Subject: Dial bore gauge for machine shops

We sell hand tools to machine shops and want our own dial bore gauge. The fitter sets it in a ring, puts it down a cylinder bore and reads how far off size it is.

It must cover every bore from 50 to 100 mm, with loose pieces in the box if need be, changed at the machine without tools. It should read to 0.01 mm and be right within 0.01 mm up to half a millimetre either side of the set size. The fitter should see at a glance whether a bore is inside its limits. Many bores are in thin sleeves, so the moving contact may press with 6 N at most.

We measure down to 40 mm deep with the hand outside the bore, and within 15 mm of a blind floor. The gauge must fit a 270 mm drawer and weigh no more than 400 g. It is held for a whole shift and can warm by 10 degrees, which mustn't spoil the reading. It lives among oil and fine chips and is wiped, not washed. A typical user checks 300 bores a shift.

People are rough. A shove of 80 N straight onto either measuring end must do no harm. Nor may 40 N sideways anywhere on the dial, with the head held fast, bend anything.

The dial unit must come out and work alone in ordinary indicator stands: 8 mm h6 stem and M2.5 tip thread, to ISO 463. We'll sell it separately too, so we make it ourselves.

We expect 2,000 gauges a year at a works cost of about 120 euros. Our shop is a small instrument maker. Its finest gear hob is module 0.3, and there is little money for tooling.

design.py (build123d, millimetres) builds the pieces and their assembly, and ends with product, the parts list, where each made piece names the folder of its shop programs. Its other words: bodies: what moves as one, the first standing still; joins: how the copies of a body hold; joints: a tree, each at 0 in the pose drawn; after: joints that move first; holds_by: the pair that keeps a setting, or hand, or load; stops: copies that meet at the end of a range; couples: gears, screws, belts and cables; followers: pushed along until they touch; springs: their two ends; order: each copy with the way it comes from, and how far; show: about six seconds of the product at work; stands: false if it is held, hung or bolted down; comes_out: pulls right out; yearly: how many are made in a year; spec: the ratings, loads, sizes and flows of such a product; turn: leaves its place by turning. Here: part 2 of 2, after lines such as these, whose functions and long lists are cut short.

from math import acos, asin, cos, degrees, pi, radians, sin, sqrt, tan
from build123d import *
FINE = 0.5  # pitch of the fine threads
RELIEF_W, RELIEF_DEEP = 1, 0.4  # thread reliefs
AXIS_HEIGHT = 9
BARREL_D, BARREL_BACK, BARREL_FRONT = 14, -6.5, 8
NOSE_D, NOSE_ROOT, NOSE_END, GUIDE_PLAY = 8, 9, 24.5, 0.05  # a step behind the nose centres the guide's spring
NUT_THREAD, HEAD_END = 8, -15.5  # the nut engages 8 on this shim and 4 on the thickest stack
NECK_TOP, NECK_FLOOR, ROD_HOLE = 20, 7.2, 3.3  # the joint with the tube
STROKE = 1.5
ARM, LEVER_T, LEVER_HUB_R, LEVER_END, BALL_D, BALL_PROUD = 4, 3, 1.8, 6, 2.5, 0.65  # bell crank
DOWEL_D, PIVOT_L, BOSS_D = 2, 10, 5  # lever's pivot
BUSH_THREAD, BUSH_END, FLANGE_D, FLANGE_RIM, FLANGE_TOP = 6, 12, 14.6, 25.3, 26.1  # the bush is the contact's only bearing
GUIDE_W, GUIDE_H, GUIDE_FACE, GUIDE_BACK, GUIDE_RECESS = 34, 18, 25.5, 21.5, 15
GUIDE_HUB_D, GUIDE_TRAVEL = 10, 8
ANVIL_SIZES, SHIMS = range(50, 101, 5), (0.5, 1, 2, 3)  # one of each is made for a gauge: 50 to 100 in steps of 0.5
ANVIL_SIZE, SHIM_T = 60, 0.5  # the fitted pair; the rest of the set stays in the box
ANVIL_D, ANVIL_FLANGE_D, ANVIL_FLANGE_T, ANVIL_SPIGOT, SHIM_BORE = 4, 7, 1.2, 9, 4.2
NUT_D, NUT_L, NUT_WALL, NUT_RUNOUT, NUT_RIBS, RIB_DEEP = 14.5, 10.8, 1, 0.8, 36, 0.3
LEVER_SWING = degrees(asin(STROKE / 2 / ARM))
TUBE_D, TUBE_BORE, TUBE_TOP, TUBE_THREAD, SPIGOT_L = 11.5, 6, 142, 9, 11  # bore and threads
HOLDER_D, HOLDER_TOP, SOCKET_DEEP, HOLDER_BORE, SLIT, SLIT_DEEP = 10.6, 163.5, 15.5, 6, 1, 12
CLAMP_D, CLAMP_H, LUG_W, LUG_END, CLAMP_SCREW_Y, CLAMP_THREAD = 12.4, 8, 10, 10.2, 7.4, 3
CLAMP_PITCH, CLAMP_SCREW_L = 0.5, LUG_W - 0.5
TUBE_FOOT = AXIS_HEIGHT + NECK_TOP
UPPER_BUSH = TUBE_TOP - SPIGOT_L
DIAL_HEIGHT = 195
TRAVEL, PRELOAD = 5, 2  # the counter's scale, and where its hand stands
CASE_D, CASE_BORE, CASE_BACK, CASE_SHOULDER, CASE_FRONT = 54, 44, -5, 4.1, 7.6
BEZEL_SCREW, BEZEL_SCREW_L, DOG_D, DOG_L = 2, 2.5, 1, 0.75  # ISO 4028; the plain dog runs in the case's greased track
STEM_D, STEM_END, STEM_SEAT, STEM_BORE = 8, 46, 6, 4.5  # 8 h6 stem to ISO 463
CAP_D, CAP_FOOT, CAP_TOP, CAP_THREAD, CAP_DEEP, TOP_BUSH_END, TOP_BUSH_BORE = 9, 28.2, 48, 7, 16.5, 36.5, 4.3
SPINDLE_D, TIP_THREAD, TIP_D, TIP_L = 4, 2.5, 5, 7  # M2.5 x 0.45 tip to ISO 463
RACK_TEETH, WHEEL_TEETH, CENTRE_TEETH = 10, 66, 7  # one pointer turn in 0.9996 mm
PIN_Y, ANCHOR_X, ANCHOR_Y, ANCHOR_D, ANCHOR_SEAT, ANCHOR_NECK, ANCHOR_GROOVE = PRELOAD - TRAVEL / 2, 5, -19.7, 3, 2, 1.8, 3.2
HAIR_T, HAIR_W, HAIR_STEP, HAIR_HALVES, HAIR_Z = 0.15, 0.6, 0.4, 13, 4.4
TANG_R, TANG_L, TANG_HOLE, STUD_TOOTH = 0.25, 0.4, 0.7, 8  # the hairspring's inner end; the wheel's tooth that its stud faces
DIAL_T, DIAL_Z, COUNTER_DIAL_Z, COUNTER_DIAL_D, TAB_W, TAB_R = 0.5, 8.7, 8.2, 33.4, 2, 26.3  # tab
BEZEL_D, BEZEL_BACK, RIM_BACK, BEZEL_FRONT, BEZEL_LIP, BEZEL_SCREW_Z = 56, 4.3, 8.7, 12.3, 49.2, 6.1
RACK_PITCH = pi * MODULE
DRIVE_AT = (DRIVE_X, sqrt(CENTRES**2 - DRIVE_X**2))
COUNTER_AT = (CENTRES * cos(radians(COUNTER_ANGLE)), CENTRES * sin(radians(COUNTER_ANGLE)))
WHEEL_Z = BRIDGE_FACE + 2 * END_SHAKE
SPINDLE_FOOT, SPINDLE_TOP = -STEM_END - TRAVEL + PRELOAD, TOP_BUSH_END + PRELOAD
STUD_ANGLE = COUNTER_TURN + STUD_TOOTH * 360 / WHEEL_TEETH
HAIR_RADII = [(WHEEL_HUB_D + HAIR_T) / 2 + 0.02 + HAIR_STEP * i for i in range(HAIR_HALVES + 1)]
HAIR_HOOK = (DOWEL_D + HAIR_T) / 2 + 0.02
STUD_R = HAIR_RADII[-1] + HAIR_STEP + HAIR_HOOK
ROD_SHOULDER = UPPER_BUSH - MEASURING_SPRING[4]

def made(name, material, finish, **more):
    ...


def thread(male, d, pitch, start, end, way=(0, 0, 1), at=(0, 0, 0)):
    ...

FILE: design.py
def put(*copies, way, travel=30):
    return {"put": [c if "-" in c or "@" in c else c + "-1" for c in copies], "from": way, "travel": travel}


def first(copy):
    return {"put": [copy + "-1"]}


def copies(name, count):
    return [f"{name}-{i + 1}" for i in range(count)]


def on_dial(x, y, z=0):
    return [x, -z, DIAL_HEIGHT + y]


def on_hairspring(x, y):
    return on_dial(*Vector(*COUNTER_AT, HAIR_Z) + Vector(x, y).rotate(Axis.Z, STUD_ANGLE))

def hinge(name, at, axis, on="indicator", **more):
    return {"name": name, "type": "hinge", "on": on, "moves": name, "at": at, "axis": axis, **more}


def slide(name, at, axis, travel, on="frame", **more):
    return {"name": name, "type": "slide", "on": on, "moves": name, "at": at, "axis": axis, "range": travel, **more}


UP, DOWN, FRONT, REAR, RIGHT = [0, 0, 1], [0, 0, -1], [0, -1, 0], [0, 1, 0], [1, 0, 0]
BRASS, TURNING_STEEL, HARD_STAINLESS = "brass C360", "free-cutting steel 11SMnPb30", "stainless steel 420"
STEM_IN = HOLDER_TOP - DIAL_HEIGHT + STEM_END
TURN_PER_MM = 360 / (RACK_TEETH * RACK_PITCH)
JEWEL = {"bought": "ruby hole jewel 2.5 x 1.2 x 1.2", "material": "glass", "finish": "#a01830 plastic", "grams": 0.02}

product = {
    "name": "Dial bore gauge, 50 to 100 mm",
    "yearly": 2000,
    "pieces": {
        **made("Head", "brass CW617N", "satin chrome", threads=[
            thread(True, NUT_THREAD, FINE, HEAD_END, BARREL_BACK - RELIEF_W), thread(False, BUSH_THREAD, FINE, NOSE_END, BUSH_END - 1),
            thread(False, TUBE_THREAD, FINE, NECK_TOP, NECK_FLOOR + 1, REAR)]),
        **made("Pocket cover", "stainless steel 304", "stainless steel"),
        **made("Lever", "phosphor bronze", "bronze"),
        **made("Contact", HARD_STAINLESS, "stainless steel"),
        **made("Contact bush", "stainless steel 303", "stainless steel", threads=[thread(True, BUSH_THREAD, FINE, BUSH_END, NOSE_END - RELIEF_W)]),
        **made("Guide", HARD_STAINLESS, "stainless steel"),
        **made("Guide spring", "stainless steel 304", "stainless steel"),
        **made("Shim", "stainless spring steel 301", "stainless steel", sizes=list(SHIMS)),
        **made("Anvil", "nickel steel Invar 36", "steel", sizes=list(ANVIL_SIZES)),  # it hardly grows as the gauge warms
        **made("Anvil nut", TURNING_STEEL, "blackened steel", threads=[thread(False, NUT_THREAD, FINE, NUT_L, NUT_WALL + NUT_RUNOUT)]),
        **made("Tube", "structural steel S355", "satin chrome", threads=[
            thread(True, TUBE_THREAD, FINE, -SPIGOT_L, -RELIEF_W), thread(False, TUBE_THREAD, FINE, 0, -SPIGOT_L - 1, at=(0, 0, TUBE_TOP - TUBE_FOOT))]),
        **made("Rod bush", BRASS, "brass"),
        **made("Push rod", HARD_STAINLESS, "stainless steel"),
        **made("Measuring spring", "spring steel", "steel"),
        **made("Grip", "ABS", "#26302b plastic"),
        **made("Holder", TURNING_STEEL, "blackened steel", threads=[thread(True, TUBE_THREAD, FINE, -SPIGOT_L, -RELIEF_W)]),
        **made("Clamp collar", BRASS, "satin chrome", threads=[thread(False, CLAMP_THREAD, CLAMP_PITCH, -SLIT / 2, -LUG_W / 2, RIGHT, (0, CLAMP_SCREW_Y, 0))]),
        **made("Clamp screw", TURNING_STEEL, "blackened steel", threads=[thread(True, CLAMP_THREAD, CLAMP_PITCH, -CLAMP_SCREW_L, -RELIEF_W)]),
        **made("Knob", "ABS", "#26302b plastic"),
        **made("Case", TURNING_STEEL, "satin chrome"),
        **made("Back", "aluminium 5052-H32", "aluminium"),

        **made("Stem", HARD_STAINLESS, "stainless steel"),
        **made("Stem bush", "phosphor bronze", "bronze"),
        **made("Top bush", "phosphor bronze", "bronze", threads=[thread(True, CAP_THREAD, FINE, TOP_BUSH_END, CAP_FOOT + RELIEF_W)]),
        **made("Cap", BRASS, "nickel", threads=[thread(False, CAP_THREAD, FINE, CAP_FOOT, TOP_BUSH_END + 1)]),
        **made("Spindle", HARD_STAINLESS, "stainless steel", threads=[thread(False, TIP_THREAD, 0.45, SPINDLE_FOOT, SPINDLE_FOOT + 5)]),
        **made("Tip", HARD_STAINLESS, "stainless steel", threads=[thread(True, TIP_THREAD, 0.45, 4, RELIEF_W)]),
        **made("Slotted guide", BRASS, "brass"),
        **made("Spring anchor", BRASS, "brass"),
        **made("Return spring", "spring steel", "steel"),
        **made("Main plate", "brass C260", "brass"),
        **made("Bridge", "brass C260", "brass"),
        **made("Pillar", BRASS, "brass"),
        **made("Rack pinion", HARD_STAINLESS, "stainless steel"),
        **made("Centre pinion", HARD_STAINLESS, "stainless steel"),
        **made("Counter arbor", HARD_STAINLESS, "stainless steel"),
        **made("Wheel", BRASS, "brass"),
        **made("Hairspring", "phosphor bronze", "bronze", flexible=True),
        **made("Counter dial", "aluminium 5052-H32", "white paint", inside="black paint"),  # black is wiped into the ticks after the coat
        **made("Dial", "aluminium 5052-H32", "white paint", inside="black paint"),  # black is wiped into the ticks after the coat
        **made("Pointer", "steel DC01", "blackened steel"),
        **made("Pointer hub", "brass C260", "brass", set=True),
        **made("Counter hand", "steel DC01", "blackened steel"),
        **made("Counter hub", "brass C260", "brass", set=True),
        **made("Spring ring", "stainless spring steel 301", "stainless steel", flexible=True),
        **made("Bezel", "aluminium 6061-T6", "aluminium"),
        **made("Window", "acrylic", "clear"),
        **made("Marker", "acetal (POM)", "#26302b plastic", flexible=True),
        "Lever ball": {"bought": "BALL 2.5"},

        "Lever pivot": {"bought": "hardened stainless dowel 2 x 10, ISO 8734 C1", "material": HARD_STAINLESS, "finish": "stainless steel", "grams": 0.25},
        "Gauging ball": {"bought": "tungsten carbide ball 2 mm, grade 10", "material": "tungsten carbide", "finish": "steel", "grams": 0.06},  # one in each anvil
        "Back screw": {"bought": "ISO7045 M2x5"},
        "Top screw": {"bought": "ISO7045 M2.5x4"},
        "Guide pin": {"bought": "ISO2338 2x16"},
        "Plate screw": {"bought": "ISO7045 M1.6x3"},
        "Bridge screw": {"bought": "ISO7045 M1.6x4"},
        "Bridge washer": {"bought": "plain washer 1.7 x 4 x 0.3, ISO 7089", "material": "stainless steel 304", "finish": "stainless steel", "grams": 0.02},
        "Long screw": {"bought": "ISO7045 M1.6x8"},
        "Bezel screw": {"bought": "dog point set screw M2 x 2.5 with locking patch, ISO 4028", "material": "stainless steel 304", "finish": "stainless steel",
                        "grams": 0.04, "threads": [thread(True, BEZEL_SCREW, 0.4, 0, DOG_L - BEZEL_SCREW_L)]},
        "Hairspring stud": {"bought": "ISO2338 2x3"},
        "Plate jewel": JEWEL,
        "Bridge jewel": JEWEL,
    },
    "bodies": {
        "frame": ["Head-1"],  # with anvil and shim, which pull out once the nut is off
        "guide": ["Guide-1"],
        "contact": ["Contact-1", "Gauging ball-1"],
        "lever": ["Lever-1", *copies("Lever ball", 2)],
        "rod": ["Push rod-1"],
        "collar": ["Clamp collar-1"],
        "knob": ["Clamp screw-1", "Knob-1"],
        "indicator": [*[name + "-1" for name in ("Case", "Back", "Stem", "Stem bush", "Top bush", "Cap", "Slotted guide", "Spring anchor", "Return spring", "Main plate",
                                                 "Bridge", "Bridge washer", "Bridge screw", "Hairspring", "Hairspring stud", "Counter dial", "Spring ring")],
                      *copies("Back screw", 4), *copies("Plate screw", 3), *copies("Long screw", 2), *copies("Pillar", 3), *copies("Plate jewel", 3), *copies("Bridge jewel", 2)],
        "spindle": ["Spindle-1", "Tip-1", "Top screw-1", "Guide pin-1"],
        "drive wheel": ["Rack pinion-1", "Wheel-1"],
        "pointer": ["Centre pinion-1", "Pointer-1", "Pointer hub-1"],
        "counter": ["Counter arbor-1", "Wheel-2", "Counter hand-1", "Counter hub-1"],
        "bezel": ["Bezel-1", "Dial-1", "Window-1", *copies("Bezel screw", 2)],
        "left marker": ["Marker-1"],
        "right marker": ["Marker-2"],
        "anvil nut": ["Anvil nut-1"],
    },
    "joins": [
        *[[a if "-" in a else a + "-1", b + "-1", "press"] for a, b in (
            ("Lever pivot", "Head"), ("Lever ball-1", "Lever"), ("Lever ball-2", "Lever"), ("Gauging ball-1", "Contact"), ("Gauging ball-2", "Anvil"),
            ("Rod bush-1", "Tube"), ("Rod bush-2", "Holder"), ("Grip", "Tube"),
            ("Stem", "Case"), ("Stem bush", "Stem"), ("Top bush", "Case"), ("Guide pin", "Spindle"),
            ("Spring anchor", "Case"), ("Wheel-1", "Rack pinion"), ("Wheel-2", "Counter arbor"), ("Hairspring stud", "Bridge"),
            ("Pointer hub", "Centre pinion"), ("Counter hub", "Counter arbor"))],
        *[[c, "Main plate-1", "press"] for c in copies("Pillar", 3) + copies("Plate jewel", 3)],
        *[[c, "Bridge-1", "press"] for c in copies("Bridge jewel", 2)],
        *[["Counter dial-1", c, "glue"] for c in copies("Pillar", 3)],
        ["Pocket cover-1", "Head-1", "glue"], ["Window-1", "Bezel-1", "glue"],  # elastic adhesive
        ["Hairspring-1", "Hairspring stud-1", "glue"],
        ["Tube-1", "Head-1", "glue"], ["Holder-1", "Tube-1", "glue"], ["Contact bush-1", "Head-1", "glue"], ["Top screw-1", "Spindle-1", "glue"],  # removable thread locker
        ["Pointer hub-1", "Pointer-1", "stake"], ["Counter hub-1", "Counter hand-1", "stake"],
        ["Knob-1", "Clamp screw-1", "overmould"],
    ],
    "joints": [
        slide("guide", [0, -GUIDE_BACK, AXIS_HEIGHT], REAR, [0, GUIDE_TRAVEL]),
        slide("contact", [0, -BUSH_END, AXIS_HEIGHT], REAR, [0, STROKE], holds_by="load"),
        hinge("lever", [0, -ARM, AXIS_HEIGHT + ARM], RIGHT, "frame", range=[0, 2 * LEVER_SWING]),
        slide("rod", [0, 0, ROD_SHOULDER], UP, [0, STROKE]),
        # Slackened, the collar turns on the holder's shoulder; it lifts off once the indicator is out
        {"name": "collar", "type": "turn-slide", "on": "frame", "moves": "collar", "at": [0, 0, HOLDER_TOP - CLAMP_H / 2], "axis": UP, "after": {"knob": 180},
         "range": {"slide": [0, DIAL_HEIGHT - CASE_D / 2 - HOLDER_TOP], "turn": [-180, 180]}, "holds_by": ["Clamp collar-1", "Holder-1"]},
        {"name": "knob", "type": "screw", "on": "collar", "moves": "knob", "at": [LUG_W / 2, CLAMP_SCREW_Y, HOLDER_TOP - CLAMP_H / 2], "axis": RIGHT,
         "pitch": CLAMP_PITCH, "range": [0, 360 * CLAMP_SCREW_L / CLAMP_PITCH], "comes_out": True},  # off its thread after 8 turns, then drawn out
        {"name": "indicator", "type": "turn-slide", "on": "frame", "moves": "indicator", "at": [0, 0, HOLDER_TOP], "axis": UP,
         "range": {"slide": [STEM_IN - SOCKET_DEEP, STEM_IN], "turn": [-180, 180]}, "comes_out": True, "after": {"knob": 180}, "holds_by": ["Holder-1", "Stem-1"]},
        slide("spindle", on_dial(0, 0), UP, [-PRELOAD, TRAVEL - PRELOAD], "indicator"),
        hinge("drive wheel", on_dial(*DRIVE_AT, WHEEL_Z), FRONT),
        hinge("pointer", on_dial(0, 0, WHEEL_Z), FRONT),
        hinge("counter", on_dial(*COUNTER_AT, HAIR_Z), FRONT),
        hinge("bezel", on_dial(0, 0, DIAL_Z), FRONT, holds_by=["Spring ring-1", "Dial-1"]),
        hinge("left marker", on_dial(0, 0, RIM_BACK), FRONT, "bezel", holds_by=["Marker-1", "Bezel-1"]),  # where they meet, one pushes the other on
        hinge("right marker", on_dial(0, 0, RIM_BACK), REAR, "bezel", holds_by=["Marker-2", "Bezel-1"]),
        {"name": "anvil nut", "type": "screw", "on": "frame", "moves": "anvil nut", "at": [0, -HEAD_END, AXIS_HEIGHT], "axis": REAR,
         "pitch": FINE, "range": [0, 360 * (NUT_L - NUT_WALL - ANVIL_FLANGE_T - SHIM_T) / FINE], "comes_out": True},
    ],
    "stops": [
        {"joint": "guide", "at": 0, "between": ["Guide-1", "Contact bush-1"]},
        {"joint": "guide", "at": GUIDE_TRAVEL, "between": ["Guide-1", "Head-1"]},
        {"joint": "contact", "at": 0, "between": ["Contact-1", "Contact bush-1"]},
        {"joint": "contact", "at": STROKE, "between": ["Contact-1", "Head-1"]},
        {"joint": "spindle", "at": -PRELOAD, "between": ["Top screw-1", "Top bush-1"]},
        {"joint": "spindle", "at": TRAVEL - PRELOAD, "between": ["Tip-1", "Stem bush-1"]},
        {"joint": "collar.slide", "at": 0, "between": ["Clamp collar-1", "Holder-1"]},
        {"joint": "knob", "at": 0, "between": ["Clamp screw-1", "Clamp collar-1"]},
        {"joint": "indicator.slide", "at": STEM_IN - SOCKET_DEEP, "between": ["Stem-1", "Holder-1"]},
        {"joint": "anvil nut", "at": 0, "between": ["Anvil nut-1", "Anvil-1"]},
    ],
    "followers": [
        {"joint": "lever", "between": ["Lever ball-1", "Contact-1"], "toward": -1},
        {"joint": "rod", "between": ["Push rod-1", "Lever ball-2"], "toward": -1},
        {"joint": "spindle", "between": ["Tip-1", "Push rod-1"], "toward": -1},
    ],
    "couples": [
        {"follows": "drive wheel", "drive": "spindle", "ratio": TURN_PER_MM, "between": ["Rack pinion-1", "Spindle-1"]},
        {"follows": "pointer", "drive": "drive wheel", "ratio": -WHEEL_TEETH / CENTRE_TEETH, "between": ["Centre pinion-1", "Wheel-1"]},
        {"follows": "counter", "drive": "pointer", "ratio": -CENTRE_TEETH / WHEEL_TEETH, "between": ["Wheel-2", "Centre pinion-1"]},
    ],
    "springs": [
        {"copy": "Guide spring-1", "from": ["frame", [0, -BARREL_FRONT, AXIS_HEIGHT]], "to": ["guide", [0, -GUIDE_BACK, AXIS_HEIGHT]]},
        {"copy": "Measuring spring-1", "from": ["rod", [0, 0, ROD_SHOULDER]], "to": ["frame", [0, 0, UPPER_BUSH]]},
        {"copy": "Return spring-1", "from": ["indicator", on_dial(ANCHOR_X, ANCHOR_Y - ANCHOR_NECK / 2)], "to": ["spindle", on_dial(ANCHOR_X, PIN_Y + DOWEL_D / 2)]},
        {"copy": "Hairspring-1", "from": ["counter", on_hairspring(HAIR_RADII[0] - TANG_R - TANG_L, TANG_R)],
         "to": ["indicator", on_hairspring(STUD_R + HAIR_HOOK, 0)]},
    ],
    "order": [
        {"group": "lever", "steps": [first("Lever"), put(*copies("Lever ball", 2), way=RIGHT)]},
        {"group": "contact", "steps": [first("Contact"), put("Gauging ball-1", way=FRONT)]},
        {"group": "anvil", "steps": [first("Anvil"), put("Gauging ball-2", way=REAR)]},
        {"group": "holder", "steps": [first("Holder"), put("Rod bush-2", way=DOWN)]},
        {"group": "knob", "steps": [first("Clamp screw"), put("Knob", way=RIGHT)]},  # moulded on
        {"group": "bridge", "steps": [first("Bridge"), put(*copies("Bridge jewel", 2), "Hairspring stud", way=REAR), put("Rack pinion", way=REAR),
                                      put("Wheel-1", way=FRONT)]},
        {"group": "take up", "steps": [first("Counter arbor"), put("Wheel-2", way=FRONT), put("Hairspring", way=REAR)]},  # sprung over the hub
        {"group": "plate", "steps": [first("Main plate"), put(*copies("Plate jewel", 3), *copies("Pillar", 3), way=REAR)]},
        {"group": "movement", "steps": [put("@bridge", way=REAR), put("Centre pinion", way=FRONT), put("@take up", way=FRONT), put("@plate", way=FRONT),
                                        put("Bridge washer", way=REAR), put("Bridge screw", way=REAR)]},
        {"group": "pointer", "steps": [first("Pointer"), put("Pointer hub", way=FRONT)]},
        {"group": "counter hand", "steps": [first("Counter hand"), put("Counter hub", way=FRONT)]},
        {"group": "bezel", "steps": [first("Bezel"), put("Window", way=FRONT)]},
        {"group": "indicator", "steps": [
            first("Case"), put("Stem", way=DOWN), put("Stem bush", way=DOWN), put("Top bush", way=UP), put("Spring anchor", way=REAR),
            put("Spindle", way=UP, travel=100),
            {"put": ["Guide pin-1"], "path": [[4.5, 0, 0], [0, 30, 0]]},  # pressed from the back with the spindle turned a quarter
            put("Tip", way=DOWN), put("Top screw", way=UP),
            put("@movement", way=FRONT), put(*copies("Plate screw", 3), way=FRONT),  # the hairspring is wound before pinion and rack meet
            {"put": ["Slotted guide-1"], "path": [[4.5, 0, 0], [0, 30, 0]]}, put(*copies("Long screw", 2), way=REAR), put("Return spring", way=REAR),
            put("Back", way=REAR), put(*copies("Back screw", 4), way=REAR), put("Cap", way=UP),
            put("Counter dial", "Spring ring", way=FRONT), put("Dial", way=FRONT), put("@counter hand", way=FRONT), put("@pointer", way=FRONT),
            put("@bezel", way=FRONT), put("Bezel screw-1", way=UP), put("Bezel screw-2", way=DOWN),
            put(*copies("Marker", 2), way=FRONT)]},  # rocked on, tooth first
        first("Head"), put("@lever", way=DOWN), put("Lever pivot", way=RIGHT), put("Pocket cover", way=DOWN),
        put("@contact", way=FRONT), put("Guide spring", way=FRONT), put("Guide", way=FRONT), put("Contact bush", way=FRONT),
        {"group": "tube", "steps": [first("Tube"), put("Rod bush-1", way=DOWN)]},
        put("@tube", way=UP), put("Push rod", way=UP, travel=140), put("Measuring spring", way=UP, travel=50),
        put("Grip", way=UP, travel=90), put("@holder", way=UP), put("Clamp collar", way=UP), put("@indicator", way=UP), put("@knob", way=RIGHT),
        put("Shim", way=REAR), put("@anvil", way=REAR), put("Anvil nut", way=REAR),
    ],
    "show": [
        {"move": {"guide": 5, "contact": 1}, "seconds": 1.5},
        {"move": {"contact": STROKE, "guide": 6}, "seconds": 1},
        {"move": {"contact": 1.1, "guide": 5}, "seconds": 0.8},
        {"move": {"bezel": -36}, "seconds": 1},
        {"move": {"guide": 0, "contact": 0}, "seconds": 1.5},
        {"move": {"bezel": 0}, "seconds": 0.6},
    ],
    "stands": False,
    "spec": {"size": [None, None, DIAL_HEIGHT + CAP_TOP], "grams": 335,
             "work": [{"drive": "contact", "by": "finger", "out": "pointer", "travel": 360 * STROKE}],  # the bore's wall pushes it
             "loads": [{"on": "Grip-1", "newtons": 100, "way": REAR}, {"on": "Case-1", "newtons": 50, "way": REAR},
                       {"on": "Anvil-1", "newtons": 50, "way": UP}, {"joint": "contact", "newtons": 100}, {"joint": "guide", "newtons": 100}]},
}
